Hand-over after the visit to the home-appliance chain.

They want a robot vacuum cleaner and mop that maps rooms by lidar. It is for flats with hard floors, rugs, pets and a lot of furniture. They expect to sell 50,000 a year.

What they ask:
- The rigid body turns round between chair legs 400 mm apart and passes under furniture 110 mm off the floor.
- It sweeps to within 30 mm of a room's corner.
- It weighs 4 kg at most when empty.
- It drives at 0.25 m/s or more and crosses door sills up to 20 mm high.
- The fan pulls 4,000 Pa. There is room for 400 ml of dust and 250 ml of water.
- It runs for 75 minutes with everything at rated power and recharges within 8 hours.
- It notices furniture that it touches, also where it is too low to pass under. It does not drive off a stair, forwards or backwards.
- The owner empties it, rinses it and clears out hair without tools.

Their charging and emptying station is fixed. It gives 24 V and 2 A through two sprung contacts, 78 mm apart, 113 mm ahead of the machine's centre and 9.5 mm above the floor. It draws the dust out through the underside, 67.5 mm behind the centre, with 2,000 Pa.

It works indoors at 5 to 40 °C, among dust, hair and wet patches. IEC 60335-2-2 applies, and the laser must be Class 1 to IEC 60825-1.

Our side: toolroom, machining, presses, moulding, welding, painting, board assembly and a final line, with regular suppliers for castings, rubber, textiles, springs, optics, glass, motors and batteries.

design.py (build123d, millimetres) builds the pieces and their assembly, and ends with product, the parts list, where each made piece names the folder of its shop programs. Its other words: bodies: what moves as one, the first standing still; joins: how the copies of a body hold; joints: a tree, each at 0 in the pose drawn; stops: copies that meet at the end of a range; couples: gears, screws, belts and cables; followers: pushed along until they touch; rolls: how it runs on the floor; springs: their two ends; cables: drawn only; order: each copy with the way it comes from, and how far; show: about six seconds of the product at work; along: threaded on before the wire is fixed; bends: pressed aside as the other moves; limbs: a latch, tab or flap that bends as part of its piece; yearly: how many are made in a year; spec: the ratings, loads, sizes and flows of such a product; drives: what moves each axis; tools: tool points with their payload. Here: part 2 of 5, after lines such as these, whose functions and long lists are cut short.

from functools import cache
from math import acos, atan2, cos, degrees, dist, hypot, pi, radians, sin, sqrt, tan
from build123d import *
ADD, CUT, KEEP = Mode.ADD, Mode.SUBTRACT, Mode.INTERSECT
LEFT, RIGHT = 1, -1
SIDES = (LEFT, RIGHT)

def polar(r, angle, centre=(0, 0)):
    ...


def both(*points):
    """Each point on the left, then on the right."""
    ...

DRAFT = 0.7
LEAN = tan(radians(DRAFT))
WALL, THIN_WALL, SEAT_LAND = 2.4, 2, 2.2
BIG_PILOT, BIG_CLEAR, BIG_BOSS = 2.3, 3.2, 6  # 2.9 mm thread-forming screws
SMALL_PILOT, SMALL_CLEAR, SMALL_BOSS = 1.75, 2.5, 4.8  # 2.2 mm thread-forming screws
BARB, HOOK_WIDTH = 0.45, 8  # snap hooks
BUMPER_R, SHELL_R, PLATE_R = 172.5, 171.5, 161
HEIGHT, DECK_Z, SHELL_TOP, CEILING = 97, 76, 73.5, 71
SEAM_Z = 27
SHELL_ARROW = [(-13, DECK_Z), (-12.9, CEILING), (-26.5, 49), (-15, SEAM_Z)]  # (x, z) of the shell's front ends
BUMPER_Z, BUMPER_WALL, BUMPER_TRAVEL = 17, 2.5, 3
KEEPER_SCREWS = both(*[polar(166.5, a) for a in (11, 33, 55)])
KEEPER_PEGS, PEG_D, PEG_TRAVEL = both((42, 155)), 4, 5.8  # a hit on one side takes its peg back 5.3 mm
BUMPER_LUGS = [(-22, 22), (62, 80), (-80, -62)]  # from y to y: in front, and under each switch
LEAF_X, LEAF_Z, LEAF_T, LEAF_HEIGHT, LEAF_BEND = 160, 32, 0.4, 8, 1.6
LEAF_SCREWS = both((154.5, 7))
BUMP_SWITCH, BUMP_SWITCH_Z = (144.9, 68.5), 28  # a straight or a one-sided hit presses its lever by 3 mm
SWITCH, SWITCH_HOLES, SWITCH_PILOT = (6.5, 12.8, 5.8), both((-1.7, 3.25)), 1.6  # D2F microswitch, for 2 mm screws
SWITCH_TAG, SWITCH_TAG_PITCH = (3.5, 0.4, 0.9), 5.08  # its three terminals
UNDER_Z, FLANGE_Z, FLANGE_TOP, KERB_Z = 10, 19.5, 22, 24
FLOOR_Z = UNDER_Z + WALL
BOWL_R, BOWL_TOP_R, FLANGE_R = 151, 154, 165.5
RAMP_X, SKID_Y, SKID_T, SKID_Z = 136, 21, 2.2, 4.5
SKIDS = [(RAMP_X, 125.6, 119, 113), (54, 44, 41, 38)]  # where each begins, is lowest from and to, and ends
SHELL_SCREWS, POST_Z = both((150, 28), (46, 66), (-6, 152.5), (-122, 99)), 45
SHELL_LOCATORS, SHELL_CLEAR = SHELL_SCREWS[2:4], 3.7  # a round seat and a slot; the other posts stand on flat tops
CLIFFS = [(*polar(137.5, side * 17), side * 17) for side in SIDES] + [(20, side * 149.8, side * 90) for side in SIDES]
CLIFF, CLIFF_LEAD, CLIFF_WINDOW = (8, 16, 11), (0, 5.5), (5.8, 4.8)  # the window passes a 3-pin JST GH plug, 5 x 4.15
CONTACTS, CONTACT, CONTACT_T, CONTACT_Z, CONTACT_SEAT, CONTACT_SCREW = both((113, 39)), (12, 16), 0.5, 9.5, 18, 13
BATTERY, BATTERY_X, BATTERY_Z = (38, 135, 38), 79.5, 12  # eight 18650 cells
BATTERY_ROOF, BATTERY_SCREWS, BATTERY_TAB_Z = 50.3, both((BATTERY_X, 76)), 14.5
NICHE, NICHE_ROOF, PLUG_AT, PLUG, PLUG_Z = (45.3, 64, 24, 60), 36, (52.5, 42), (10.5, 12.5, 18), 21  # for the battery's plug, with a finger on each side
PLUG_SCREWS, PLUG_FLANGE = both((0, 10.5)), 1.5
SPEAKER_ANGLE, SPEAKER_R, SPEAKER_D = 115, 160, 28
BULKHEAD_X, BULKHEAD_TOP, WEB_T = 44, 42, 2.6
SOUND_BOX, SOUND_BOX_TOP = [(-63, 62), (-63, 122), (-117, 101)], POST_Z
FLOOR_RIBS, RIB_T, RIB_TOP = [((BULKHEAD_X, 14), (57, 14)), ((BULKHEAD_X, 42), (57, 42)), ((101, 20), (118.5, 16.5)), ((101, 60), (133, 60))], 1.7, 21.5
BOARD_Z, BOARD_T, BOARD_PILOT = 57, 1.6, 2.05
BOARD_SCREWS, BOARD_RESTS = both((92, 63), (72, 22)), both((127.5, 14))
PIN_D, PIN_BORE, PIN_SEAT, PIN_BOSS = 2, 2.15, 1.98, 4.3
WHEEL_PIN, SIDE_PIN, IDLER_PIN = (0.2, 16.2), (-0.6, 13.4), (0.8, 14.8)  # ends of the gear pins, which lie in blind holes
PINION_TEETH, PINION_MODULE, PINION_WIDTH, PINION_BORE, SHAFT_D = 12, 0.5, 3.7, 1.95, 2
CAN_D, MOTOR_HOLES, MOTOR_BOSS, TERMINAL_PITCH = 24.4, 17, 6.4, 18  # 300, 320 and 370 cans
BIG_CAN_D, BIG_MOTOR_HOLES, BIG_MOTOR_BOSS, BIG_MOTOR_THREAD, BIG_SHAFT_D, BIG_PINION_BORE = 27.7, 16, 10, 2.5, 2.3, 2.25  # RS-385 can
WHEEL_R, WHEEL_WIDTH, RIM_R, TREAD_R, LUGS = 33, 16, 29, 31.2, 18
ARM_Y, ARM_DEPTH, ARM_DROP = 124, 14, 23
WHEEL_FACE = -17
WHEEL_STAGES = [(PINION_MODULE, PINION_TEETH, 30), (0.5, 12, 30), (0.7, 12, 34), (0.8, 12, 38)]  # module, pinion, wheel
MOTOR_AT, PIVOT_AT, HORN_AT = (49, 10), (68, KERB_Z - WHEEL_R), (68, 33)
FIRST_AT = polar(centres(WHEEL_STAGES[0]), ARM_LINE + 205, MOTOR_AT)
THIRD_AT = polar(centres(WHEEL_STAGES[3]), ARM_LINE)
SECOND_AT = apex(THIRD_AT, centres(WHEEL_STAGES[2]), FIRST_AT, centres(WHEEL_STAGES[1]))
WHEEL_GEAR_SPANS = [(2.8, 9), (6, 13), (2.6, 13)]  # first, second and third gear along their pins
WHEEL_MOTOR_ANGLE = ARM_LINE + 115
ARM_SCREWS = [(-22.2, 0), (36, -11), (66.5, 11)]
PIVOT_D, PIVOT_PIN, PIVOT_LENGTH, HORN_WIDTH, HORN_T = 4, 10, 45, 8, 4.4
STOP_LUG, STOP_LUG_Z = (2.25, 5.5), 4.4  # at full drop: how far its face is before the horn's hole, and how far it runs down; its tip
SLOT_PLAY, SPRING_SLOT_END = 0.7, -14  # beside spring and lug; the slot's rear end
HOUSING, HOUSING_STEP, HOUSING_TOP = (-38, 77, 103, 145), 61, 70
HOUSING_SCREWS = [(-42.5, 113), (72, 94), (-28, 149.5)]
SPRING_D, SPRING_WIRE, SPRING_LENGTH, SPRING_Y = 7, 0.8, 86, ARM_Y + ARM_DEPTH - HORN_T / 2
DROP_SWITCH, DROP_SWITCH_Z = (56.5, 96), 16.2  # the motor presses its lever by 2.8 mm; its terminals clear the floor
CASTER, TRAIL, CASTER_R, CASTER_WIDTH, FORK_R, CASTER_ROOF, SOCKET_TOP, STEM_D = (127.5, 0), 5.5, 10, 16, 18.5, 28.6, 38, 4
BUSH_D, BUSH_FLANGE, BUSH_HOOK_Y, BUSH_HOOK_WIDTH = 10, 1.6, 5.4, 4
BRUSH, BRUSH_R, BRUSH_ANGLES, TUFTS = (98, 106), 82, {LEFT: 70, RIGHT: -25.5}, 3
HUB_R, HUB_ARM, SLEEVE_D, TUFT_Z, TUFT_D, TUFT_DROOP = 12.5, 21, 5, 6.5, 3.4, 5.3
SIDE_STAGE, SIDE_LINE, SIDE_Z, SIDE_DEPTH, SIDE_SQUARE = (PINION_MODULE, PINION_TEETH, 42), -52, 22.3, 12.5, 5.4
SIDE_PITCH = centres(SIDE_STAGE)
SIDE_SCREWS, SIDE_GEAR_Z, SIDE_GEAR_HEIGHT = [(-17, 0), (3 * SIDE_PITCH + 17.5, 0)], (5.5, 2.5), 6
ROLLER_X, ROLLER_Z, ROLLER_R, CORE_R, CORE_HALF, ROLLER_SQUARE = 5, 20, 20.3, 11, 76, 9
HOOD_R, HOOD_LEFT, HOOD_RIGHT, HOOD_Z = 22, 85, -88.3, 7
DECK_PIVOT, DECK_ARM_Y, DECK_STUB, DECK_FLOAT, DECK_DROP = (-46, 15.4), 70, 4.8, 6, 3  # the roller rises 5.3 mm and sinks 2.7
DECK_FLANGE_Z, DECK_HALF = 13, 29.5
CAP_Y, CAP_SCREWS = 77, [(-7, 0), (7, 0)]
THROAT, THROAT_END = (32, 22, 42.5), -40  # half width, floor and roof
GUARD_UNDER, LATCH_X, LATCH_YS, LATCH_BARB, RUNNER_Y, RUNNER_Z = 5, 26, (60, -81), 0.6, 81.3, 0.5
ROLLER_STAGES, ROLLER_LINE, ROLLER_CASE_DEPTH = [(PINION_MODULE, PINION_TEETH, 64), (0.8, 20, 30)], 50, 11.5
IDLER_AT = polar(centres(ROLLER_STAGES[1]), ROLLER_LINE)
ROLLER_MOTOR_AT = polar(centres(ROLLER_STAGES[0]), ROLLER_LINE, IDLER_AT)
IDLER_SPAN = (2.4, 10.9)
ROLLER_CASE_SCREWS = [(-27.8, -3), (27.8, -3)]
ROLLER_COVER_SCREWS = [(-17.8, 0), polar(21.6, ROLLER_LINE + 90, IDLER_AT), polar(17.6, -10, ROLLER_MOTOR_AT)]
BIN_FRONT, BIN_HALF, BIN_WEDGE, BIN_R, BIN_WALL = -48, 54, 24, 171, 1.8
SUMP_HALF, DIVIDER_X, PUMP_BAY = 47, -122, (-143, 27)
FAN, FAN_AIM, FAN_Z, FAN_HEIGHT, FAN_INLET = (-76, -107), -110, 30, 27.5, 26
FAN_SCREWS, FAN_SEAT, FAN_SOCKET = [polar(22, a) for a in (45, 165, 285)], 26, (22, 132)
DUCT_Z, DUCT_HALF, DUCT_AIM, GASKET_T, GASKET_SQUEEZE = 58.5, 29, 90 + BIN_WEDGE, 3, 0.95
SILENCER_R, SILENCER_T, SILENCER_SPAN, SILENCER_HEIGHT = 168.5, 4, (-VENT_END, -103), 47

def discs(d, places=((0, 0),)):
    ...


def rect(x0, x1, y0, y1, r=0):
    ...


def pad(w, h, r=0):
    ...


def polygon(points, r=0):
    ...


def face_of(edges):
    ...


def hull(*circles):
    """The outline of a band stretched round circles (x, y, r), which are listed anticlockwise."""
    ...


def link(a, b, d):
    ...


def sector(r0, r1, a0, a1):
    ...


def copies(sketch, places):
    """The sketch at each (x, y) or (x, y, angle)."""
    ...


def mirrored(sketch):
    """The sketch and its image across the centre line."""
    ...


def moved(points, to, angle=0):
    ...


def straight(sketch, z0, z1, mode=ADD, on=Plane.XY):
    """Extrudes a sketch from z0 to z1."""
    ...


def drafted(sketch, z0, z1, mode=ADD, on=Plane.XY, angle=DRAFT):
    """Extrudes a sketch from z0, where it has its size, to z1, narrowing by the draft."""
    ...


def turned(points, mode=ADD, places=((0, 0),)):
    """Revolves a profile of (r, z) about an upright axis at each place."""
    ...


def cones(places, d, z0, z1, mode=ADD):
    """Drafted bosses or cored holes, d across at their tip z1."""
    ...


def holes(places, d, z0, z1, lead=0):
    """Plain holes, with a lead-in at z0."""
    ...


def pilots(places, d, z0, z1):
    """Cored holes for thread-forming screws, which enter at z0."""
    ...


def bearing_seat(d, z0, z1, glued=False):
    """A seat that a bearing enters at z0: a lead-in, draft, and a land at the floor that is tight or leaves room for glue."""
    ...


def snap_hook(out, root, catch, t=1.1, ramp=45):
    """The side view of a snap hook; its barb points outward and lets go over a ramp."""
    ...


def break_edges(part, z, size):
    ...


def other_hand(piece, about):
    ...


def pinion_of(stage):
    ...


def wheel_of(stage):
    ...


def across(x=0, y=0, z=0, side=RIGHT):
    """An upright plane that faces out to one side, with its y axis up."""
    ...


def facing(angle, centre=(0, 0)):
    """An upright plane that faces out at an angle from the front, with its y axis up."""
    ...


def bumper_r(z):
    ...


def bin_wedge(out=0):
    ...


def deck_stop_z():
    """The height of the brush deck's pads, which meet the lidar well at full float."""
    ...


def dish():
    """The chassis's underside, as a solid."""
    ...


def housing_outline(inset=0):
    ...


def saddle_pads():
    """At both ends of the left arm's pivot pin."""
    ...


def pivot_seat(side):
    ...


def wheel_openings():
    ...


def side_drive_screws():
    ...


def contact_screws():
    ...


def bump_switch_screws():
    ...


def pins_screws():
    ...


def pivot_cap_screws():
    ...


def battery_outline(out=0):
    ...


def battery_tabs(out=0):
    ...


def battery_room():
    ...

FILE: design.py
@cache
def make_chassis():
    roof, pivot_z = BATTERY_ROOF + THIN_WALL, DECK_PIVOT[1]
    housing_screws, fan_screws = both(*HOUSING_SCREWS), moved(FAN_SCREWS, FAN, FAN_AIM)
    with BuildPart() as p:
        # Bowl with a flange; behind the bumper a band rises to the shell's seam
        turned([(0, UNDER_Z), (BOWL_R, UNDER_Z), (BOWL_TOP_R, FLANGE_Z), (FLANGE_R, FLANGE_Z), (FLANGE_R, FLANGE_TOP),
                (BOWL_TOP_R - 1.7, FLANGE_TOP), (BOWL_R - 1.7, FLOOR_Z), (0, FLOOR_Z)])
        with BuildPart(mode=Mode.PRIVATE) as band:
            turned([(FLANGE_R - 1, FLANGE_Z), (SHELL_R - 1.5, FLANGE_Z), (SHELL_R + 0.1, FLANGE_TOP - 0.5), (SHELL_R + 0.1, FLANGE_TOP), (SHELL_R, SEAM_Z),
                    (SHELL_R - WALL, SEAM_Z), (SHELL_R - WALL - 0.1, FLANGE_TOP), (FLANGE_R - 1, FLANGE_TOP)])
            straight(polygon([SHELL_ARROW[-1], (-12.4, FLANGE_TOP), (-12.4, 0), (200, 0), (200, SEAM_Z)]), -200, 200, CUT, Plane.XZ)
        add(band.part)
        # A ramp lifts the front onto a sill; three lugs end the bumper's travel, and keep the blow off its switches
        with BuildPart(mode=Mode.PRIVATE) as ramp:
            straight(polygon([(RAMP_X - 0.6, UNDER_Z), (BOWL_TOP_R, UNDER_Z), (BOWL_TOP_R, FLANGE_TOP), (BOWL_TOP_R - 0.6, FLANGE_TOP), (RAMP_X - 0.6, FLOOR_Z)]), -80, 80, on=Plane.XZ)
            straight(discs(2 * BOWL_TOP_R), UNDER_Z, FLANGE_TOP, KEEP)
        add(ramp.part)
        reach = discs(2 * (bumper_r(FLANGE_TOP) - BUMPER_WALL), [(-BUMPER_TRAVEL, 0)]) - discs(2 * PLATE_R)
        gate_flat = bumper_r(FLANGE_TOP) - BUMPER_WALL - BUMPER_TRAVEL - 0.25
        for lug in BUMPER_LUGS:
            straight(reach & rect(0, gate_flat, *lug), FLANGE_Z, FLANGE_TOP)
        # Walls of the container's bay, and skirts behind the bumper's ends
        bay = (bin_wedge(2.8) - bin_wedge(0.1)) & discs(2 * SHELL_R - 2 * WALL - 1.4) & rect(-200, BIN_FRONT - 3, -200, 200)
        drafted(bay, UNDER_Z, DUCT_Z - 1)
        drafted(rect(BIN_FRONT + 0.1, BIN_FRONT + 2, -44, 44), FLOOR_Z, 16)
        drafted(mirrored(sector(PLATE_R - 0.6, PLATE_R + 2.2, 82, 102)), FLANGE_TOP, CEILING - 0.3)
        # Bulkhead before the brush deck, sound box behind the speaker, floor ribs
        drafted(link(*both((BULKHEAD_X, 63)), WEB_T), UNDER_Z, BULKHEAD_TOP)
        for ends in zip(SOUND_BOX, SOUND_BOX[1:]):
            drafted(link(*ends, WEB_T + 0.2), UNDER_Z, SOUND_BOX_TOP)
        for ends in FLOOR_RIBS:
            drafted(mirrored(link(*ends, RIB_T)), UNDER_Z, RIB_TOP)
        # Kerbs and bosses under the wheel housings
        drafted(mirrored(housing_outline(-0.2) + saddle_pads()), UNDER_Z, KERB_Z)
        cones(housing_screws, BIG_BOSS, UNDER_Z, KERB_Z)
        # Pockets for the battery, the caster and the cliff sensors
        drafted(battery_outline(0.8 + THIN_WALL), UNDER_Z, roof)
        drafted(rect(NICHE[0] - WALL, NICHE[1], NICHE[2] - WALL, NICHE[3] + WALL), UNDER_Z, NICHE_ROOF + WALL)
        drafted(battery_tabs(0.2 + THIN_WALL), UNDER_Z, BATTERY_TAB_Z + THIN_WALL)
        cones(BATTERY_SCREWS, BIG_BOSS, BATTERY_TAB_Z, KERB_Z)
        cones(moved(PLUG_SCREWS, PLUG_AT), SMALL_BOSS, NICHE_ROOF, NICHE_ROOF + 7.5)
        cones([CASTER], 2 * (FORK_R + 0.8 + THIN_WALL), UNDER_Z, CASTER_ROOF + THIN_WALL)
        cones([CASTER], BUSH_D + 4.8, CASTER_ROOF, SOCKET_TOP)
        drafted(copies(pad(CLIFF[0] + 4.2, CLIFF[1] + 4.2, 2), CLIFFS), UNDER_Z, KERB_Z)
        # Posts and bosses
        cones(SHELL_SCREWS, 11.4, UNDER_Z, POST_Z)
        cones(SHELL_LOCATORS, 11.3, POST_Z, POST_Z + 1.5)
        cones(pins_screws(), 8, UNDER_Z, DUCT_Z - 8)
        cones(pins_screws(), SMALL_BOSS, DUCT_Z - 8, DUCT_Z - 1)
        cones(fan_screws, 10.6, UNDER_Z, FAN_SEAT)
        cones(both(BRUSH), 16.6, UNDER_Z, SIDE_Z)
        cones(side_drive_screws(), BIG_BOSS, UNDER_Z, SIDE_Z)
        cones(BOARD_SCREWS, BIG_BOSS, roof, BOARD_Z)
        drafted(copies(pad(7, 1.9), BOARD_RESTS), CASTER_ROOF + THIN_WALL, BOARD_Z)
        cones(contact_screws(), SMALL_BOSS, FLOOR_Z, CONTACT_SEAT)
        cones(LEAF_SCREWS, SMALL_BOSS, UNDER_Z, LEAF_Z)
        cones(bump_switch_screws(), 4.4, FLANGE_TOP, BUMP_SWITCH_Z)
        drafted(mirrored(copies(link(*CAP_SCREWS, 9), [(DECK_PIVOT[0], CAP_Y)])), FLOOR_Z, pivot_z)
        drafted(mirrored(copies(pad(SWITCH[1] + 3.2, SWITCH[2] + 3.2), [DROP_SWITCH])), FLOOR_Z, DROP_SWITCH_Z + 3)
        drafted(copies(pad(2, 3), [(*polar(SILENCER_R - SILENCER_T - 0.95, a), a) for a in (-105, -122, -135)]), FLANGE_TOP, FLANGE_TOP + 14)
        drafted(copies(pad(11, 24), [(*polar(SPEAKER_R, SPEAKER_ANGLE), SPEAKER_ANGLE)]), FLANGE_TOP, FLANGE_TOP + 2.8)
        add(dish(), mode=KEEP)
        # Skids carry the sill's edge on, under the caster and under the brush deck
        for skid in SKIDS:
            with BuildPart(mode=Mode.PRIVATE) as pair:
                drafted(mirrored(rect(skid[-1] - 1, skid[0] + 1, SKID_Y - SKID_T / 2, SKID_Y + SKID_T / 2)), UNDER_Z, SKID_Z)
                straight(polygon(list(zip(skid, (UNDER_Z, SKID_Z, SKID_Z, UNDER_Z)))), -80, 80, KEEP, Plane.XZ)
            add(pair.part)
        # Rooms that open downward
        add(wheel_openings(), mode=CUT)
        add(battery_room(), mode=CUT)
        drafted(battery_tabs(0.2), UNDER_Z, BATTERY_TAB_Z, CUT)
        cones([CASTER], 2 * (FORK_R + 0.8), UNDER_Z, CASTER_ROOF, CUT)
        drafted(copies(pad(CLIFF[0] + 0.5, CLIFF[1] + 0.5, 0.6), CLIFFS), UNDER_Z, FLANGE_TOP, CUT)
        cones(SHELL_SCREWS, 6.8, UNDER_Z, POST_Z - WALL, CUT)
        cones(fan_screws, 6.6, UNDER_Z, FAN_SEAT - WALL, CUT)
        cones(pins_screws(), 4.2, UNDER_Z, DUCT_Z - 10, CUT)
        cones(both(BRUSH), 12.4, UNDER_Z, SIDE_Z, CUT)
        # The container's way out: a guide slot in the floor, and the rim cut away
        straight(rect(-200, BIN_FRONT + 0.1, -SUMP_HALF - 0.25, SUMP_HALF + 0.25), UNDER_Z, FLOOR_Z, CUT)
        drafted(bin_wedge(0.7) & rect(-200, -100, -200, 200), CEILING, FLOOR_Z, CUT)
        # Openings in the floor and the flange
        straight(rect(ROLLER_X - DECK_HALF - 1.8, ROLLER_X + DECK_HALF + 2.6, HOOD_RIGHT - 4, HOUSING[2] - 1.4, 2), UNDER_Z, FLOOR_Z, CUT)
        straight(copies(pad(CONTACT[0] + 0.4, CONTACT[1] + 0.4), CONTACTS), UNDER_Z, FLOOR_Z, CUT)
        straight(copies(link((0.2 - PEG_TRAVEL, 0), (-0.2, 0), PEG_D + 0.4), KEEPER_PEGS), FLANGE_Z, FLANGE_TOP, CUT)
        straight(copies(link((1 - PEG_TRAVEL, 0), (9, 0), 9.5), KEEPER_SCREWS), FLANGE_Z, FLANGE_TOP, CUT)
        # Seats
        for side in SIDES:
            pivot_seat(side)
            straight(polygon([(-side * x, z) for x, z in ((34, KERB_Z), (37, 21), (49, 21), (52, KERB_Z))]), HOUSING[2] - 1, HOUSING[2] + 3, CUT, across(side=side))
            straight(discs(DECK_STUB + 0.3, [(-side * DECK_PIVOT[0], pivot_z)]), CAP_Y - 6, CAP_Y + 6, CUT, across(side=side))
        # A drop switch stands on two ribs between its terminals; its leads leave by the gaps in the pocket's inner wall
        tag_ways = copies(rect(-1.5, 1.5, -SWITCH[2] / 2 - 2, SWITCH[2] / 2), [(k * SWITCH_TAG_PITCH, 0) for k in (-1, 0, 1)])
        straight(mirrored(copies(pad(SWITCH[1] + 0.4, SWITCH[2] + 0.2), [DROP_SWITCH])), DROP_SWITCH_Z, DROP_SWITCH_Z + 3, CUT)
        drafted(mirrored(copies(tag_ways, [DROP_SWITCH])), DROP_SWITCH_Z + 3, FLOOR_Z, CUT)
        straight(copies(pad(5.2, 21), [(*polar(SPEAKER_R, SPEAKER_ANGLE), SPEAKER_ANGLE)]), FLANGE_TOP, FLANGE_TOP + 2.8, CUT)
        turned([(0, POST_Z), (4.2, POST_Z), (4.22, POST_Z + 1.1), (4.6, POST_Z + 1.5), (0, POST_Z + 1.5)], CUT, SHELL_LOCATORS)
        straight(copies(pad(8.4, 13), SHELL_LOCATORS[1:]), POST_Z, POST_Z + 1.5, CUT)
        # Holes
        holes(SHELL_SCREWS, SHELL_CLEAR, POST_Z - WALL, POST_Z)
        holes(fan_screws, BIG_CLEAR, FAN_SEAT - WALL, FAN_SEAT)
        cones([CASTER], BUSH_D + 0.1, CASTER_ROOF, SOCKET_TOP, CUT)
        drafted(copies(pad(BUSH_HOOK_WIDTH + 0.7, 2 * BUSH_HOOK_Y + 0.45), [CASTER]), CASTER_ROOF, SOCKET_TOP, CUT)
        holes([c[:2] for c in CLIFFS], SMALL_CLEAR, FLANGE_TOP, KERB_Z)
        straight(copies(copies(pad(*CLIFF_WINDOW, 0.5), [CLIFF_LEAD]), CLIFFS), FLANGE_TOP, KERB_Z, CUT)
        straight(copies(pad(PLUG[0] + 0.2, PLUG[1] + 0.2), [PLUG_AT]), NICHE_ROOF, NICHE_ROOF + WALL, CUT)
        pilots(housing_screws, BIG_PILOT, KERB_Z, 14.5)
        pilots(side_drive_screws(), BIG_PILOT, SIDE_Z, FLOOR_Z - 0.4)
        pilots(BOARD_SCREWS, BOARD_PILOT, BOARD_Z, BATTERY_ROOF + 0.7)
        pilots(BATTERY_SCREWS, BIG_PILOT, BATTERY_TAB_Z, KERB_Z - 1.5)
        pilots(contact_screws(), SMALL_PILOT, CONTACT_SEAT, UNDER_Z + 1)
        pilots(LEAF_SCREWS, SMALL_PILOT, LEAF_Z, FLANGE_TOP)
        pilots(bump_switch_screws(), SWITCH_PILOT, BUMP_SWITCH_Z, FLANGE_TOP - 0.5)
        pilots(moved(PLUG_SCREWS, PLUG_AT), SMALL_PILOT, NICHE_ROOF, NICHE_ROOF + 6)
        pilots(pins_screws(), SMALL_PILOT, DUCT_Z - 1, DUCT_Z - 8)
        pilots(pivot_cap_screws(), SMALL_PILOT, pivot_z, UNDER_Z)
    return p.part


def make_battery_cover():
    with BuildPart() as p:
        straight(battery_outline(0.5) + battery_tabs() + rect(NICHE[0] + 0.3, NICHE[1], NICHE[2] + 0.3, NICHE[3] - 0.3), UNDER_Z, BATTERY_Z)
        cones(BATTERY_SCREWS, 9.6, BATTERY_Z, BATTERY_TAB_Z)
        cones(BATTERY_SCREWS, 6.2, UNDER_Z, BATTERY_TAB_Z - THIN_WALL, CUT)
        holes(BATTERY_SCREWS, BIG_CLEAR, BATTERY_TAB_Z - THIN_WALL, BATTERY_TAB_Z)
    return p.part


CONTACT_TAB = 9


def make_charging_contact():
    """A pad between two risers, each with a tab for a screw; the lead is soldered to the outer one."""
    t, half, rise = CONTACT_T, CONTACT[1] / 2, CONTACT_SEAT - CONTACT_Z
    side = [(half, 0), (half, rise), (half + CONTACT_TAB, rise), (half + CONTACT_TAB, rise + t), (half - t, rise + t), (half - t, t)]
    with BuildPart() as p:
        with BuildSketch(Plane.YZ) as s:
            Polygon(*side, *[(-y, z) for y, z in side[::-1]], align=None)
            for corners, r in (((side[0], side[4]), 2 * t), ((side[1], side[5]), t)):
                fillet([s.vertices().sort_by_distance((way * y, z, 0))[0] for y, z in corners for way in SIDES], r)
        extrude(amount=CONTACT[0] / 2, both=True)
        holes(both((0, CONTACT_SCREW)), SMALL_CLEAR, rise, rise + t)
    return p.part


# ---------------------------------------------------------------- caster

FORK_TOP, FORK_SKIRT, FORK_CHEEK, STEM_HEAD = 24.8, 16.5, 2.6, 1.2  # the skirt ends above the chassis's ramp, out of the way of sills
BUSH_Z, BUSH_CATCH = CASTER_ROOF - BUSH_FLANGE, SOCKET_TOP + 0.05


def make_caster_fork():
    roof, inner = FORK_TOP - THIN_WALL, CASTER_WIDTH / 2 + 0.4
    with BuildPart() as p:
        cones([(0, 0)], 2 * FORK_R - 0.4, FORK_SKIRT, FORK_TOP)
        cones([(0, 0)], 2 * FORK_R - 4.2, FORK_SKIRT, roof, CUT)
        cones([(0, 0)], 8.4, FORK_TOP, BUSH_Z)
        drafted(mirrored(rect(-TRAIL - 5, -TRAIL + 5, inner - 0.1, inner + FORK_CHEEK)), roof, CASTER_R - 3.5)
        holes([(0, 0)], STEM_D - 0.06, roof, BUSH_Z, 0.3)
        straight(discs(PIN_SEAT, [(-TRAIL, CASTER_R)]), -12, 12, CUT, Plane.XZ)
    return p.part


def make_caster_bush():
    """It stays on the stem and snaps into the chassis, so that the whole caster pulls out by hand for cleaning."""
    with BuildPart() as p:
        cones([(0, 0)], BUSH_D, CASTER_ROOF, SOCKET_TOP)
        drafted(pad(2 * BUSH_D, STEM_D + 2.5), CASTER_ROOF, SOCKET_TOP, KEEP)
        straight(discs(BUSH_D + 5) & pad(2 * BUSH_D, 2 * BUSH_HOOK_Y), BUSH_Z, CASTER_ROOF)
        for side in SIDES:
            hook = [(side * y, z) for y, z in snap_hook(BUSH_HOOK_Y, CASTER_ROOF, BUSH_CATCH, t=1.4, ramp=60)]
            straight(polygon(hook), -BUSH_HOOK_WIDTH / 2, BUSH_HOOK_WIDTH / 2, on=Plane.YZ)
        r = STEM_D / 2 + 0.07
        turned([(0, BUSH_Z), (r + 0.4, BUSH_Z), (r + 0.02, BUSH_Z + 0.4), (r, CASTER_ROOF), (r + 0.1, SOCKET_TOP), (0, SOCKET_TOP)], CUT)
    return p.part


def make_caster_roller():
    half = CASTER_WIDTH / 2
    with BuildPart() as p:
        with BuildSketch(Plane.XZ):
            with BuildLine():
                ThreePointArc((CASTER_R - 1.2, -half), (CASTER_R, 0), (CASTER_R - 1.2, half))
                Polyline((CASTER_R - 1.2, half), (0, half), (0, -half), (CASTER_R - 1.2, -half))
            make_face()
        revolve(axis=Axis.Z)
        for way in (1, -1):
            turned([(2.9, way * half), (3, way), (CASTER_R - 2.9, way), (CASTER_R - 2.7, way * half)], CUT)
        holes([(0, 0)], PIN_BORE, -half, half, 0.3)
    return p.part


STEM_Z = FORK_TOP - THIN_WALL
STEM_GROOVE, STEM_LENGTH, CLIP_GROOVE, CLIP_T = SOCKET_TOP + 0.2 - STEM_Z, 18, 3.2, 0.6  # groove for DIN 6799 3.2
STEM_PROFILE = [(0, -STEM_HEAD), (3.1, -STEM_HEAD), (3.4, 0.3 - STEM_HEAD), (3.4, 0), (STEM_D / 2, 0), (STEM_D / 2, STEM_LENGTH - 0.3), (STEM_D / 2 - 0.3, STEM_LENGTH), (0, STEM_LENGTH)]
GROOVE_TOP = STEM_GROOVE + CLIP_T + 0.05


def make_caster_stem():
    with BuildPart() as p:
        turned(STEM_PROFILE)
        straight(discs(STEM_D + 1) - discs(CLIP_GROOVE), STEM_GROOVE, GROOVE_TOP, CUT)
    return p.part


# ---------------------------------------------------------------- wheel modules

ARM_PINS = [FIRST_AT, SECOND_AT, THIRD_AT]
AXLE_STEPS = [(6, -5), (5, 0.4), (4.6, 10.4), (4, 15)]  # diameter, and where it ends
AXLE_HEAD = (9, 1.3)
PIVOT_HALF = ARM_Y - HOUSING[2] - THIN_WALL - 0.3


def motor_screws(centre=(0, 0), angle=0, pitch=MOTOR_HOLES):
    return [polar(pitch / 2, angle + a, centre) for a in (0, 180)]


def arm_outline(out=0):
    return hull((0, 0, 16.8 + out), (*MOTOR_AT, 13 + out))


def arm_ears():
    roots = [(-17.8, 0), (35, -7), (61, 10.5)]
    return Sketch([link(a, b, SMALL_BOSS + 0.4).face() for a, b in zip(roots, ARM_SCREWS)])


def make_right_wheel_arm():
    x, z = PIVOT_AT
    with BuildPart() as p:
        drafted(arm_outline(THIN_WALL), ARM_DEPTH, 0)
        drafted(arm_ears(), ARM_DEPTH, 5)
        # Pivot tube on two ribs, and the horn for the spring
        for root in ((52, -2.5), (61.5, 5)):
            drafted(link(root, PIVOT_AT, 2.6), ARM_DEPTH, 1)
        horn = link(PIVOT_AT, HORN_AT, HORN_WIDTH) + polygon([(52, 20), (52, -3), (x - 1, z - 2), (x - 1, 24)])
        drafted(horn, ARM_DEPTH, ARM_DEPTH - HORN_T)
        # A lug beside the spring ends the drop; its face is upright there
        lug = copies(rect(STOP_LUG[0], HORN_WIDTH, -STOP_LUG[1], 0), [(*HORN_AT, -ARM_DROP)])
        drafted(lug & horn, ARM_DEPTH, STOP_LUG_Z)
        cones([PIVOT_AT], 7.6, ARM_DEPTH, -PIVOT_HALF)
        cones([PIVOT_AT], 7.6, ARM_DEPTH, PIVOT_HALF)
        drafted(arm_outline(), ARM_DEPTH, THIN_WALL, CUT)
        # Seat for a 685 bearing, and bosses for the gear pins
        cones([(0, 0)], 15, 0, -5)
        bearing_seat(11, -5, 0)
        cones([(0, 0)], 9, 0, THIN_WALL, CUT)
        for at, (low, _) in zip(ARM_PINS, WHEEL_GEAR_SPANS):
            cones([at], PIN_BOSS, THIN_WALL, low - 0.15)
            holes([at], PIN_SEAT, low - 0.15, 0, 0.25)
        cones(ARM_PINS[1:], PIN_BOSS, WHEEL_PIN[0], WHEEL_PIN[0] - 0.8)  # the motor shuts the first pin's hole
        holes([MOTOR_AT], MOTOR_BOSS + 0.1, 0, THIN_WALL)
        holes(motor_screws(MOTOR_AT, WHEEL_MOTOR_ANGLE), 3.3, 0, THIN_WALL)
        for way in (1, -1):
            holes([PIVOT_AT], PIVOT_D - 0.04, way * PIVOT_HALF, way * (PIVOT_LENGTH / 2 - PIVOT_PIN), 0.4)
            cones([PIVOT_AT], 3, way * (PIVOT_LENGTH / 2 - PIVOT_PIN), way * 0.8, CUT)
        holes([HORN_AT], 3.5, ARM_DEPTH, ARM_DEPTH - HORN_T)
        pilots(ARM_SCREWS, SMALL_PILOT, ARM_DEPTH, 6.5)
    return p.part


def make_left_wheel_arm():
    return other_hand(make_right_wheel_arm(), Plane.YZ)


def make_right_arm_cover():
    top = ARM_DEPTH + THIN_WALL
    with BuildPart() as p:
        straight(arm_outline(THIN_WALL) + arm_ears(), ARM_DEPTH, top)
        # Seat for a 684 bearing
        cones([(0, 0)], 12.6, ARM_DEPTH, 11)
        cones([(0, 0)], 12.6, top, top + 1.2)
        bearing_seat(9, 11, 15)
        holes([(0, 0)], 6.6, 15, 15.7)
        for at, (_, high) in zip(ARM_PINS, WHEEL_GEAR_SPANS):
            cones([at], PIN_BOSS, ARM_DEPTH, high + 0.15)
            cones([at], PIN_BOSS, top, top + 1.2)
            holes([at], PIN_D + 0.05, high + 0.15, WHEEL_PIN[1] + 0.15, 0.25)
        holes(ARM_SCREWS, SMALL_CLEAR, ARM_DEPTH, top)
    return p.part


def make_left_arm_cover():
    return other_hand(make_right_arm_cover(), Plane.YZ)


def make_motor_pinion(bore=PINION_BORE):
    with BuildPart() as p:
        straight(pinion_of(WHEEL_STAGES[0]), 0, PINION_WIDTH)
        holes([(0, 0)], bore, 0, PINION_WIDTH)
    return p.part


def make_roller_pinion():
    return make_motor_pinion(BIG_PINION_BORE)


def cluster(driven, driving, width, height, dished=None):
    """A wheel that stands on z = 0, with the next stage's pinion on it; dished: radii of a recess in its upper face."""
    with BuildPart() as p:
        straight(wheel_of(driven), 0, width)
        straight(pinion_of(driving), width, height)
        if dished:
            r0, r1 = dished
            turned([(r0, width), (r0 + 0.1, width - 1.2), (r1 - 0.1, width - 1.2), (r1, width)], CUT)
        holes([(0, 0)], PIN_BORE, 0, height, 0.25)
    return p.part


def span(k):
    return WHEEL_GEAR_SPANS[k][1] - WHEEL_GEAR_SPANS[k][0]


def make_first_gear():
    return cluster(*WHEEL_STAGES[0:2], 2.5, span(0))


def make_second_gear():
    return cluster(*WHEEL_STAGES[1:3], 2.5, span(1))


def make_third_gear():
    return cluster(*WHEEL_STAGES[2:4], 3.5, span(2), (6.2, 8.8))


AXLE_GEAR_SPAN = (2.8, 8.8)


def make_axle_gear():
    with BuildPart() as p:
        straight(wheel_of(WHEEL_STAGES[3]), *AXLE_GEAR_SPAN)
        for face, web in zip(AXLE_GEAR_SPAN, (4.6, 7)):
            turned([(0, face), (0, web), (11.6, web), (11.7, face)], CUT)
        cones([(0, 0)], 8, 4.6, 0.2)
        cones([(0, 0)], 8, 7, 10.6)
        holes([(0, 0)], AXLE_STEPS[2][0] - 0.08, 0.2, 10.6, 0.4)
    return p.part


def axle_profile(stock=0):
    """Half section; stock is left on the two bearing seats."""
    d, t = AXLE_HEAD
    points, z = [(0, WHEEL_FACE - t), (d / 2 - 0.3, WHEEL_FACE - t), (d / 2, WHEEL_FACE - t + 0.3), (d / 2, WHEEL_FACE)], WHEEL_FACE
    for k, (d, end) in enumerate(AXLE_STEPS):
        r = d / 2 + stock * (k % 2)
        points += [(r, z), (r, end - 0.4)]
        z = end
    return points + [(r - 0.3, z), (0, z)]


def make_wheel_axle():
    with BuildPart() as p:
        turned(axle_profile())
    return p.part


HUB_END = -5.6
WHEEL_WAIST = (WHEEL_FACE + HUB_END) / 2


def make_wheel():
    top, floor = WHEEL_FACE + WHEEL_WIDTH, WHEEL_FACE + WALL
    with BuildPart() as p:
        cones([(0, 0)], 2 * RIM_R, top, WHEEL_FACE)
        cones([(0, 0)], 2 * (RIM_R - 2.2), top, floor, CUT)
        cones([(0, 0)], 10.5, floor, HUB_END)
        drafted(copies(rect(4, RIM_R - 1.5, -0.8, 0.8), [(0, 0, a) for a in range(0, 360, 60)]), floor, -7)
        # The bore is tightest at its waist
        r = AXLE_STEPS[0][0] / 2 - 0.05
        turned([(0, WHEEL_FACE), (r + 0.4, WHEEL_FACE), (r + 0.07, WHEEL_FACE + 0.3), (r, WHEEL_WAIST - 1), (r, WHEEL_WAIST + 1), (r + 0.07, HUB_END), (0, HUB_END)], CUT)
    return p.part


@cache
def wheel_room():
    with BuildPart() as p:
        cones([(0, 0)], 2 * RIM_R, WHEEL_FACE + WHEEL_WIDTH, WHEEL_FACE)
    return p.part


def make_tyre():
    """Two rows of lugs on a band, one row half a pitch on."""
    mid, pitch = WHEEL_FACE + WHEEL_WIDTH / 2, 360 / LUGS
    with BuildPart() as p:
        for end, shift in ((WHEEL_FACE, 0), (WHEEL_FACE + WHEEL_WIDTH, pitch / 2)):
            cones([(0, 0)], 2 * TREAD_R - 0.2, mid, end)
            drafted(copies(sector(TREAD_R - 1, WHEEL_R, -0.3 * pitch, 0.3 * pitch), [(0, 0, shift + k * pitch - 90) for k in range(LUGS)]), mid, end)
        add(wheel_room(), mode=CUT)
    return p.part


SPRING_Z = WHEEL_R + HORN_AT[1]
SPRING_FRONT = HORN_AT[0] - HORN_WIDTH / 2
SPRING_REAR = SPRING_FRONT - SPRING_LENGTH


@cache
def housing_skin():
    with BuildPart() as p:
        drafted(housing_outline(), KERB_Z, HOUSING_STEP)
    return p.part


def make_left_wheel_housing():
    y0, step = HOUSING[2], HOUSING_STEP - THIN_WALL
    slot_front, spring_lane = HORN_AT[0] + HORN_WIDTH / 2, SPRING_D / 2 + SLOT_PLAY
    shoulder = polar(dist(PIVOT_AT, HORN_AT), 90 + ARM_DROP, PIVOT_AT)[0] + STOP_LUG[0] + (HORN_T / 2 + spring_lane) * LEAN
    with BuildPart() as p:
        add(housing_skin())
        drafted(rect(-27, 27, y0 + 0.6, ARM_Y + 2.6, 3), HOUSING_STEP, HOUSING_TOP)
        drafted(saddle_pads(), KERB_Z, KERB_Z + 4)
        straight(Sketch([link(s, (min(max(s[0], -30), 70), min(max(s[1], 110), 140)), 8).face() for s in HOUSING_SCREWS]), KERB_Z, KERB_Z + WALL)
        # The spring's anchor has a notch for its hook
        drafted(rect(SPRING_REAR - 12, SPRING_REAR + 0.05, SPRING_Y - 1.5, SPRING_Y + 1.5), HOUSING_STEP, HOUSING_TOP - 1)
        straight(polygon([(SPRING_REAR - x, z) for x, z in ((2.9, HOUSING_TOP), (3.2, SPRING_Z - 1), (5.4, SPRING_Z - 1), (5.7, HOUSING_TOP))]), -SPRING_Y - 3, -SPRING_Y + 3, CUT, Plane.XZ)
        drafted(housing_outline(THIN_WALL), KERB_Z, step, CUT)
        drafted(rect(-25, 25, y0 + 2.6, ARM_Y + 0.7, 1), step, HOUSING_TOP - THIN_WALL, CUT)
        # The spring sinks into the horn's slot, whose front end and shoulder are the arm's stops; the motor swings in the notch
        straight(rect(SPRING_SLOT_END, slot_front, SPRING_Y - spring_lane, SPRING_Y + spring_lane), step, HOUSING_STEP, CUT)
        straight(rect(shoulder, slot_front, ARM_Y + STOP_LUG_Z - SLOT_PLAY, SPRING_Y, SLOT_PLAY), step, HOUSING_STEP, CUT)
        drafted(rect(29.5, 62.4, y0 - 2, y0 + 4), KERB_Z, step - 2, CUT)
        pivot_seat(LEFT)
        holes(HOUSING_SCREWS, BIG_CLEAR, KERB_Z, KERB_Z + WALL)
    return p.part


def make_right_wheel_housing():
    return other_hand(make_left_wheel_housing(), Plane.XZ)


def make_wheel_spring():
    # The envelope of its coils and hooks between anchor and horn; the hooks reach on into the notch and the hole
    with BuildPart() as p:
        straight(discs(SPRING_D) - discs(SPRING_D - 2 * SPRING_WIRE), 0, SPRING_LENGTH)
    return p.part


# ---------------------------------------------------------------- side brushes

SIDE_AXES = [(k * SIDE_PITCH, 0) for k in (3, 2, 1, 0)]  # motor, first gear, second gear, output
SIDE_FLOOR, SIDE_SHAFT, HUB_Z, HUB_TOP, FELT_T = 1.7, 8, 3.5, 9, 1
SQUARE_Z, SPINDLE_SPAN = HUB_Z + 3.4, (2.75, 5.5)


def side_outline(out=0):
    return link(SIDE_AXES[-1], SIDE_AXES[0], 2 * (12 + out))


def side_ears():
    return Sketch([link(s, (s[0] + way * 5, 0), 6.8).face() for s, way in zip(SIDE_SCREWS, (1, -1))])


def make_side_gear_case():
    with BuildPart() as p:
        drafted(side_outline(1.8), SIDE_DEPTH, 0)
        drafted(side_ears(), SIDE_DEPTH, 0)
        drafted(side_outline(), SIDE_DEPTH, SIDE_FLOOR, CUT)
        cones([(0, 0)], 11.9, 0, UNDER_Z - SIDE_Z)
        cones([(0, 0)], 11, SIDE_FLOOR, 2.6)
        cones([(0, 0)], SIDE_SHAFT - 0.16, 2.6, UNDER_Z - SIDE_Z, CUT)
        for at, z in zip(SIDE_AXES[1:3], SIDE_GEAR_Z):
            cones([at], PIN_BOSS, SIDE_FLOOR, z - 0.15)
            cones([at], PIN_BOSS, 0, SIDE_PIN[0] - 1)
            holes([at], PIN_SEAT, z - 0.15, SIDE_PIN[0], 0.25)
        cones(SIDE_SCREWS, BIG_CLEAR, SIDE_DEPTH, 0, CUT)
    return p.part


def make_side_gear_lid():
    top = SIDE_DEPTH + THIN_WALL
    with BuildPart() as p:
        straight(side_outline(1.8) + side_ears(), SIDE_DEPTH, top)
        for at, z in zip(SIDE_AXES[1:], (SIDE_GEAR_Z[0] + SIDE_GEAR_HEIGHT, SIDE_GEAR_Z[1] + SIDE_GEAR_HEIGHT, 7)):
            cones([at], PIN_BOSS, SIDE_DEPTH, z + 0.15)
            holes([at], PIN_D + 0.05 if at[0] else PIN_SEAT, z + 0.15, SIDE_PIN[1] + 0.1, 0.25)
        holes(SIDE_AXES[:1], MOTOR_BOSS + 0.1, SIDE_DEPTH, top)
        holes(motor_screws(SIDE_AXES[0], 90), 3.3, SIDE_DEPTH, top)
        holes(SIDE_SCREWS, BIG_CLEAR, SIDE_DEPTH, top)
    return p.part


def make_side_gear():
    return cluster(SIDE_STAGE, SIDE_STAGE, 2.5, SIDE_GEAR_HEIGHT)


def make_side_spindle():
    """The last wheel, on a shaft whose square end carries the brush."""
    shoulder, end = HUB_TOP - SIDE_Z, SQUARE_Z - SIDE_Z
    with BuildPart() as p:
        straight(wheel_of(SIDE_STAGE), *SPINDLE_SPAN)
        cones([(0, 0)], 5.1, SPINDLE_SPAN[1], 7)
        cones([(0, 0)], SIDE_SHAFT - 0.4, SPINDLE_SPAN[0], shoulder)
        straight(pad(SIDE_SQUARE, SIDE_SQUARE, 0.7), shoulder, end)
        pilots([(0, 0)], SMALL_PILOT, end, end + 9)
        holes([(0, 0)], PIN_BORE, 7, SIDE_PIN[0] - 0.2, 0.25)
        cones([(0, 0)], 1.4, SIDE_PIN[0] - 0.2, -4.5, CUT)
    return p.part


TUFT_ANGLES, TUFT_ROOT = [k * 360 / TUFTS for k in range(TUFTS)], 5.5


def hub_moulding():
    """A dome that rides up over edges, with a solid boss for each tuft's socket."""
    r, half = HUB_R - 1, SLEEVE_D / 2 + 0.1
    with BuildPart() as p:
        turned([(0, HUB_Z), (5.5, HUB_Z), (r, TUFT_Z), (r - 0.05, HUB_TOP), (0, HUB_TOP)])
        turned([(5.2, HUB_TOP), (5.3, TUFT_Z), (r - 1.9, TUFT_Z + 1), (r - 1.8, HUB_TOP)], CUT)
        for a in TUFT_ANGLES:
            straight(discs(2 * half, [(0, TUFT_Z)]) & rect(-5, 5, 0, TUFT_Z), 4, HUB_R, on=facing(a))
        straight(copies(rect(4, HUB_R, -half, half), [(0, 0, a) for a in TUFT_ANGLES]), TUFT_Z, HUB_TOP)
        straight(pad(SIDE_SQUARE + 0.1, SIDE_SQUARE + 0.1, 0.6), SQUARE_Z, HUB_TOP, CUT)
        holes([(0, 0)], 4.8, HUB_Z, SQUARE_Z - 1.4)
        holes([(0, 0)], SMALL_CLEAR, SQUARE_Z - 1.4, SQUARE_Z)
    return p.part


def make_brush_hub():
    with BuildPart() as p:
        add(hub_moulding())
        for a in TUFT_ANGLES:
            straight(discs(TUFT_D, [(0, TUFT_Z)]), TUFT_ROOT, HUB_R + 1, CUT, facing(a))
    return p.part


def make_tuft_sleeve():
    """The brush's soft arm: it holds the bundle together and bends with it."""
    with BuildPart() as p:
        straight(discs(SLEEVE_D, [(0, TUFT_Z)]) - discs(TUFT_D - 0.04, [(0, TUFT_Z)]), HUB_R, HUB_ARM, on=Plane.YZ)
    return p.part


def make_tuft():
    """A bundle of bristles that droops to the floor and fans out."""
    rows = [(HUB_ARM, 1.6, 1.5, 0), (40, 2.5, 1.6, 0.3), (60, 3.8, 1.5, 0.68), (BRUSH_R, 7, 1.4, 1)]
    with BuildPart() as p:
        for r, wide, high, droop in rows:
            with BuildSketch(Plane.YZ.offset(r)):
                with Locations((0, TUFT_Z - droop * TUFT_DROOP)):
                    Ellipse(wide, high)
        loft()
        straight(discs(TUFT_D, [(0, TUFT_Z)]), TUFT_ROOT, HUB_ARM, on=Plane.YZ)
    return p.part


def make_felt_seal():
    with BuildPart() as p:
        straight(discs(15) - discs(SIDE_SHAFT - 0.85), 0, FELT_T)
    return p.part


# ---------------------------------------------------------------- brush deck and roller

IDLE_CAP, IDLE_CAP_T = 13, 6  # square block round a 684 bearing
IDLE_CAP_Y = HOOD_RIGHT + 0.2
END_T = 2.4
TAB_ROOT, TAB_END, TAB_Y = ROLLER_X + DECK_HALF, ROLLER_X + DECK_HALF + 6.5, (24, 36)
TAB_Z = DECK_PIVOT[1] + (FLOOR_Z - DECK_PIVOT[1] + (TAB_END - DECK_PIVOT[0]) * sin(radians(DECK_DROP))) / cos(radians(DECK_DROP))


def hood_view(out=0, bottom=HOOD_Z):
    """The hood seen from the side: round above the roller, with legs that spread by the draft."""
    r, centre = HOOD_R + out, (ROLLER_X, ROLLER_Z)
    a, b = polar(r, 2, centre), polar(r, 178, centre)
    spread = (a[1] - bottom) * tan(radians(2))
    return face_of([Edge.make_three_point_arc(a, polar(r, 90, centre), b), *Wire.make_polygon([b, (b[0] - spread, bottom), (a[0] + spread, bottom), a], close=False).edges()])


@cache
def hood_room():
    with BuildPart() as p:
        straight(hood_view(0, 0), -HOOD_LEFT - 30, -HOOD_RIGHT + 1, on=Plane.XZ)
        drafted(rect(-40, 50, HOOD_RIGHT - 0.35, HOOD_LEFT + 30), 0, 50, KEEP)
    return p.part


def case_to_deck(point):
    """(x, z) on the deck of a point on the roller's gear case."""
    return ROLLER_X - point[0], ROLLER_Z + point[1]

def make_brush_deck():
    (px, pz), (half, floor, roof) = DECK_PIVOT, THROAT
    rear, front, right = ROLLER_X - DECK_HALF, ROLLER_X + DECK_HALF, HOOD_RIGHT - 2.6
    with BuildPart() as p:
        # Hood above the parting, and skirt below it
        straight(hood_view(THIN_WALL, pz), -HOOD_LEFT, -right, on=Plane.XZ)
        drafted(rect(-40, 50, right, 120), pz, 50, KEEP)
        drafted(rect(ROLLER_X - HOOD_R - 2.3, ROLLER_X + HOOD_R + 2.3, right, HOOD_LEFT), pz, HOOD_Z)
        straight(rect(rear, front, right, HOOD_LEFT), DECK_FLANGE_Z, pz)
        # Tabs that catch it on the chassis when the floor falls away, and pads that end its rise
        drafted(mirrored(rect(TAB_ROOT - 2.4, TAB_ROOT, *TAB_Y)), pz, TAB_Z)
        straight(mirrored(rect(TAB_ROOT - 2.35, TAB_END, TAB_Y[0] + 0.05, TAB_Y[1] - 0.05)), TAB_Z, TAB_Z + WALL)
        drafted(mirrored(rect(ROLLER_X - 2, ROLLER_X + 2, 31, 33.4)), ROLLER_Z + HOOD_R + 1, deck_stop_z())
        # Arms with pivot stubs
        arms = mirrored(rect(px - 3, ROLLER_X - HOOD_R, DECK_ARM_Y - 1.6, DECK_ARM_Y + 1.6))
        drafted(arms, pz, pz + 9)
        straight(arms, DECK_FLANGE_Z + 1, pz)
        for side in SIDES:
            straight(discs(DECK_STUB, [(-side * px, pz)]), DECK_ARM_Y, CAP_Y + 4, on=across(side=side))
        # Lugs for the gear case
        for x, z in map(case_to_deck, ROLLER_CASE_SCREWS):
            lug = rect(x - 3, x + 3, HOOD_LEFT - 8, HOOD_LEFT) + rect(x, ROLLER_X, HOOD_LEFT - 8, HOOD_LEFT)
            drafted(lug, pz, z + 3)
            straight(lug, DECK_FLANGE_Z + 0.4, pz)
        # Suction throat
        drafted(rect(-half, half, floor, roof, 4), ROLLER_X, THROAT_END, on=Plane.YZ)
        drafted(rect(2.2 - half, half - 2.2, floor + 2.2, roof - 2.2, 2.6), THROAT_END, ROLLER_X, CUT, Plane.YZ)
        add(hood_room(), mode=CUT)
        # Ribs round the idle bearing's cap
        with BuildPart(mode=Mode.PRIVATE) as ribs:
            y0, y1 = HOOD_RIGHT - 1, IDLE_CAP_Y + IDLE_CAP_T
            for x in (ROLLER_X - IDLE_CAP / 2 - 1, ROLLER_X + IDLE_CAP / 2 + 1):
                drafted(rect(x - 1.05, x + 1.05, y0, y1), 46, pz)
            drafted(rect(ROLLER_X - 1, ROLLER_X + 1, y0, y1), 46, ROLLER_Z + IDLE_CAP / 2 + 0.1)
            straight(hood_view(1), -100, 100, KEEP, Plane.XZ)
        add(ribs.part)
        straight(discs(SMALL_PILOT, [case_to_deck(s) for s in ROLLER_CASE_SCREWS]), -HOOD_LEFT - 1, -HOOD_LEFT + 6.5, CUT, Plane.XZ)
        straight(copies(pad(2, 9), [(ROLLER_X + way * (LATCH_X - 0.4), y) for way in SIDES for y in LATCH_YS]), DECK_FLANGE_Z, pz, CUT)
    return p.part


def make_pivot_cap():
    with BuildPart() as p:
        straight(link(*CAP_SCREWS, 8), 0, THIN_WALL)
        drafted(pad(8.6, 7.6), 0, DECK_STUB / 2 + 1.8)
        straight(discs(DECK_STUB + 0.3), -5, 5, CUT, Plane.XZ)
        holes(CAP_SCREWS, SMALL_CLEAR, 0, THIN_WALL)
    return p.part


def make_throat_seal():
    """A sleeve on the throat, with a lip that flares to the container; z is rearward from the throat's end."""
    half, floor, roof = THROAT
    slim, reach = (ROLLER_X - THROAT_END - 4) * LEAN, THROAT_END - BIN_FRONT + 0.8

    def ring(out):
        return pad(2 * (half - slim + out), roof - floor + 2 * (out - slim), 4 - slim + out)

    with BuildPart() as p:
        for wall, mode in ((1, ADD), (0, CUT)):
            loft([Pos(Z=-4) * ring(wall), ring(wall + 0.02), Pos(Z=reach) * ring(wall + 2.6)], ruled=True, mode=mode)
    return p.part


GUARD_WINDOW = (-18, 16.5, 78)  # rear and front from the roller's axis, half length
GUARD_CATCH, THUMB_Z = DECK_PIVOT[1] + 0.05, DECK_FLANGE_Z - 2.5
THUMB_NECK, THUMB_WIDTH, THUMB_X, THUMB_TOP = 4, 12, (28, 30), THUMB_Z + THIN_WALL  # the pad's bar stands clear of the barb above it
PROW_YS, PROW_T, PROW_X, PROW_TOP = (15, 45), 2, (25, 31), 12  # ribs on the guard's front edge
PROW_FOOT = LATCH_X - 0.5  # their 45 degree slope carries on the edge's chamfer


def make_roller_guard():
    rear, front, half = GUARD_WINDOW
    with BuildPart() as p:
        straight(rect(-LATCH_X - 0.5, LATCH_X + 0.5, HOOD_RIGHT - 2.6, HOOD_LEFT - 0.5, 2), GUARD_UNDER, HOOD_Z)
        break_edges(p, GUARD_UNDER, 1)
        straight(rect(rear, front, -half, half, 3), GUARD_UNDER, HOOD_Z, CUT)
        straight(discs(28.3, [(0, ROLLER_Z)]), -HOOD_LEFT, 5.3 - HOOD_LEFT, CUT, Plane.XZ)  # clears the drive bearing's seat
        drafted(rect(-5, 5, IDLE_CAP_Y + 2, IDLE_CAP_Y + 4), HOOD_Z, ROLLER_Z - IDLE_CAP / 2 - 0.1)
        # Runners stiffen the ends and lift the deck over edges
        with BuildPart(mode=Mode.PRIVATE) as runners:
            drafted(mirrored(rect(-LATCH_X, LATCH_X, RUNNER_Y - 1.1, RUNNER_Y + 1.1)), GUARD_UNDER, RUNNER_Z)
            straight(polygon([(-22, GUARD_UNDER), (-12, RUNNER_Z), (8, RUNNER_Z), (24, GUARD_UNDER)]), -100, 100, KEEP, Plane.XZ)
        add(runners.part)
        # Four prows lift the hanging deck onto a sill
        with BuildPart(mode=Mode.PRIVATE) as prows:
            rear_x, nose_x = PROW_X
            ribs = copies(rect(*PROW_X, -PROW_T / 2, PROW_T / 2), both(*[(0, y) for y in PROW_YS]))
            drafted(ribs, HOOD_Z, PROW_TOP)
            drafted(ribs, HOOD_Z, GUARD_UNDER)
            straight(polygon([(rear_x, GUARD_UNDER), (PROW_FOOT, GUARD_UNDER), (nose_x, GUARD_UNDER + nose_x - PROW_FOOT), (nose_x, PROW_TOP), (rear_x, PROW_TOP)]), -100, 100, KEEP, Plane.XZ)
        add(prows.part)
        # Four square barbs lock over the deck's flange, two of them beside the idle bearing; about 10 N on each thumb pad frees the front ones
        out, tip = LATCH_X + 0.5, LATCH_X + 0.6 + LATCH_BARB
        latch = [(out - 1.1, HOOD_Z), (out, HOOD_Z), (out + 0.09, GUARD_CATCH), (tip, GUARD_CATCH), (tip, GUARD_CATCH + 0.4), (out - 0.2, GUARD_CATCH + 2.4), (out - 0.95, GUARD_CATCH + 2.4)]
        for way in (1, -1):
            for y in LATCH_YS:
                straight(polygon([(way * x, z) for x, z in latch]), -y - HOOK_WIDTH / 2, -y + HOOK_WIDTH / 2, on=Plane.XZ)
        # Each pad stands on a neck in the middle of its latch, and the barb is parted over the neck
        latch_top = latch[-1][1]
        parting = polygon([(out + 0.09, THUMB_TOP), (tip + 1, THUMB_TOP), (tip + 1, latch_top), (out, latch_top)])
        for y in LATCH_YS:
            neck = rect(out - 0.5, THUMB_X[1], y - THUMB_NECK / 2, y + THUMB_NECK / 2)
            straight(parting, -y - THUMB_NECK / 2, -y + THUMB_NECK / 2, CUT, Plane.XZ)
            drafted(neck + rect(*THUMB_X, y - THUMB_WIDTH / 2, y + THUMB_WIDTH / 2, 0.5), THUMB_TOP, THUMB_Z)
    return p.part


LIP = (148, HOOD_Z, 1)


def make_guard_lip():
    with BuildPart() as p:
        straight(pad(*LIP[:2], 0.5), 0, LIP[2])
    return p.part


def roller_case_outline(out=0):
    return hull((0, 0, 13.2 + out), (*polar(0.01, -45, IDLER_AT), 17 + out), (*ROLLER_MOTOR_AT, 12 + out), (*polar(0.01, 135, IDLER_AT), 17 + out))


def roller_case_ears():
    roots = [(-14, 0), polar(18, ROLLER_LINE + 90, IDLER_AT), polar(13.5, -10, ROLLER_MOTOR_AT)]
    return Sketch([link(a, b, SMALL_BOSS).face() for a, b in zip(roots, ROLLER_COVER_SCREWS)])


def roller_motor_screws():
    return motor_screws(ROLLER_MOTOR_AT, ROLLER_LINE + 90, BIG_MOTOR_HOLES)


def make_roller_gear_case():
    depth = ROLLER_CASE_DEPTH
    with BuildPart() as p:
        drafted(roller_case_outline(1.8), THIN_WALL, depth, angle=1.5 * DRAFT)
        drafted(roller_case_ears(), THIN_WALL, depth, angle=1.5 * DRAFT)
        # The plate closes the hood's left end
        plate = copies(hood_view(THIN_WALL), [(-ROLLER_X, -ROLLER_Z)]) + link(*ROLLER_CASE_SCREWS, 6) + roller_case_outline(1.8) + roller_case_ears()
        straight(plate, 0, THIN_WALL)
        drafted(roller_case_outline(), depth, THIN_WALL, CUT)
        # Seat for a 6802 bearing
        cones([(0, 0)], 27.8, 0, -5)
        bearing_seat(24, -5, 0, glued=True)
        turned([(0, 0), (10.5, 0), (10.4, THIN_WALL), (0, THIN_WALL)], CUT)
        cones([IDLER_AT], 5, THIN_WALL, IDLER_SPAN[0] - 0.15)
        holes([IDLER_AT], PIN_D + 0.05, IDLER_SPAN[0] - 0.15, IDLER_PIN[0] - 0.1, 0.25)
        holes([ROLLER_MOTOR_AT], BIG_MOTOR_BOSS + 0.1, 0, THIN_WALL)
        holes(roller_motor_screws(), BIG_MOTOR_THREAD + 0.3, 0, THIN_WALL)
        holes(ROLLER_CASE_SCREWS, SMALL_CLEAR, 0, THIN_WALL)
        pilots(ROLLER_COVER_SCREWS, SMALL_PILOT, depth, THIN_WALL + 0.5)
    return p.part


def make_roller_gear_cover():
    depth, top = ROLLER_CASE_DEPTH, ROLLER_CASE_DEPTH + THIN_WALL
    with BuildPart() as p:
        straight(roller_case_outline(1.8) + roller_case_ears(), depth, top)
        cones([(0, 0)], 8, top, top + 2)
        holes([(0, 0)], 4.2, depth, top + 2, 0.3)
        cones([IDLER_AT], 5, depth, IDLER_SPAN[1] + 0.15)
        cones([IDLER_AT], 5, top, IDLER_PIN[1] + 0.9)
        holes([IDLER_AT], PIN_SEAT, IDLER_SPAN[1] + 0.15, IDLER_PIN[1], 0.25)
        holes(ROLLER_COVER_SCREWS, SMALL_CLEAR, depth, top)
    return p.part


def make_roller_idler():
    height = IDLER_SPAN[1] - IDLER_SPAN[0]
    with BuildPart() as p:
        add(cluster(*ROLLER_STAGES, 3, height, (10, 13.4)))
        turned([(2.7, height), (2.8, 2.4), (5.1, 2.4), (5.2, height)], CUT)
    return p.part


ROLLER_GEAR_SPAN = (2.6, 7.4)


def make_roller_gear():
    low, high = ROLLER_GEAR_SPAN
    with BuildPart() as p:
        straight(wheel_of(ROLLER_STAGES[1]), low, high)
        turned([(3.6, high), (3.7, 5), (8.5, 5), (8.6, high)], CUT)
        turned([(0, -5), (7.2, -5), (7.51, -4.6), (7.51, 0), (8.4, 0), (8.5, low), (0, low)])
        turned([(0, high), (3.1, high), (3, ROLLER_CASE_DEPTH - 0.15), (2, ROLLER_CASE_DEPTH - 0.15), (1.96, 15), (1.7, 15.3), (0, 15.3)])
        # The socket drives on its inner land; its mouth flares, so that the roller tilts by 7 degrees and comes out by hand
        loft([Pos(Z=z) * pad(ROLLER_SQUARE + play, ROLLER_SQUARE + play, r) for z, play, r in ((-5, 1.2, 1.9), (-1.5, 0.32, 1.3), (3, 0.22, 1.2))], ruled=True, mode=CUT)
        cones([(0, 0)], 1.5, 15.3, 5.5, CUT)
    return p.part


BLADE, BLADE_ROOT, CORE_BORE = (2 * CORE_HALF, 12.5, 1.5), 7.8, 5.6  # blades and bristles wipe the floor by 0.3 mm, and the deck's weight keeps them on it
STRIP_FOOT, STRIP_NECK = 4, 2.6


def dovetail(out=0):
    """The foot of a bristle strip."""
    foot, neck = STRIP_FOOT / 2 + out, STRIP_NECK / 2 + out
    return polygon([(BLADE_ROOT - out, -foot), (CORE_R + 0.2, -neck), (CORE_R + 0.2, neck), (BLADE_ROOT - out, foot)])


def core_section():
    slots = copies(rect(BLADE_ROOT, CORE_R + 1, -BLADE[2] / 2 - 0.05, BLADE[2] / 2 + 0.05), [(0, 0, 0), (0, 0, 180)])
    grooves = copies(dovetail(0.08), [(0, 0, 90), (0, 0, 270)])
    hollows = copies(sector(6.9, CORE_R - 1.6, 22, 62) + sector(6.9, CORE_R - 1.6, 118, 158), [(0, 0, 0), (0, 0, 180)])
    return discs(2 * CORE_R) - discs(2 * CORE_BORE) - slots - grooves - hollows


def make_roller_core():
    with BuildPart() as p:
        straight(core_section(), -CORE_HALF, CORE_HALF)
    return p.part


def roller_end():
    """A spigot for the core and a flange that keeps hair off the bearing."""
    turned([(CORE_BORE - 2, -9), (CORE_BORE - 0.4, -9), (CORE_BORE - 0.15, -8.5), (CORE_BORE - 0.03, 0), (12.6, 0), (12.6, END_T), (0, END_T), (0, 0), (CORE_BORE - 2.1, 0)])


def make_roller_drive_end():
    collar, tip = HOOD_LEFT - 5.6 - CORE_HALF, HOOD_LEFT + 2.5 - CORE_HALF
    with BuildPart() as p:
        roller_end()
        cones([(0, 0)], 13, END_T, collar)
        drafted(pad(ROLLER_SQUARE + 0.1, ROLLER_SQUARE + 0.1, 1.4), collar, tip, angle=0.5)
        break_edges(p, tip, 0.8)
        cones([(0, 0)], 4.8, 0, tip - THIN_WALL, CUT)
    return p.part


def make_roller_idle_end():
    with BuildPart() as p:
        roller_end()
        cones([(0, 0)], 6.2, END_T, -IDLE_CAP_Y - IDLE_CAP_T - CORE_HALF - 0.3)
        holes([(0, 0)], 3.95, 8, 0)
    return p.part


def make_bearing_cap():
    with BuildPart() as p:
        drafted(pad(IDLE_CAP, IDLE_CAP, 1), IDLE_CAP_T, 0)
        bearing_seat(9, IDLE_CAP_T, IDLE_CAP_T - 4)
        holes([(0, 0)], 6.6, IDLE_CAP_T - 4, 1.2)
    return p.part


def make_roller_blade():
    with BuildPart() as p:
        straight(pad(*BLADE[:2], 0.5), 0, BLADE[2])
    return p.part
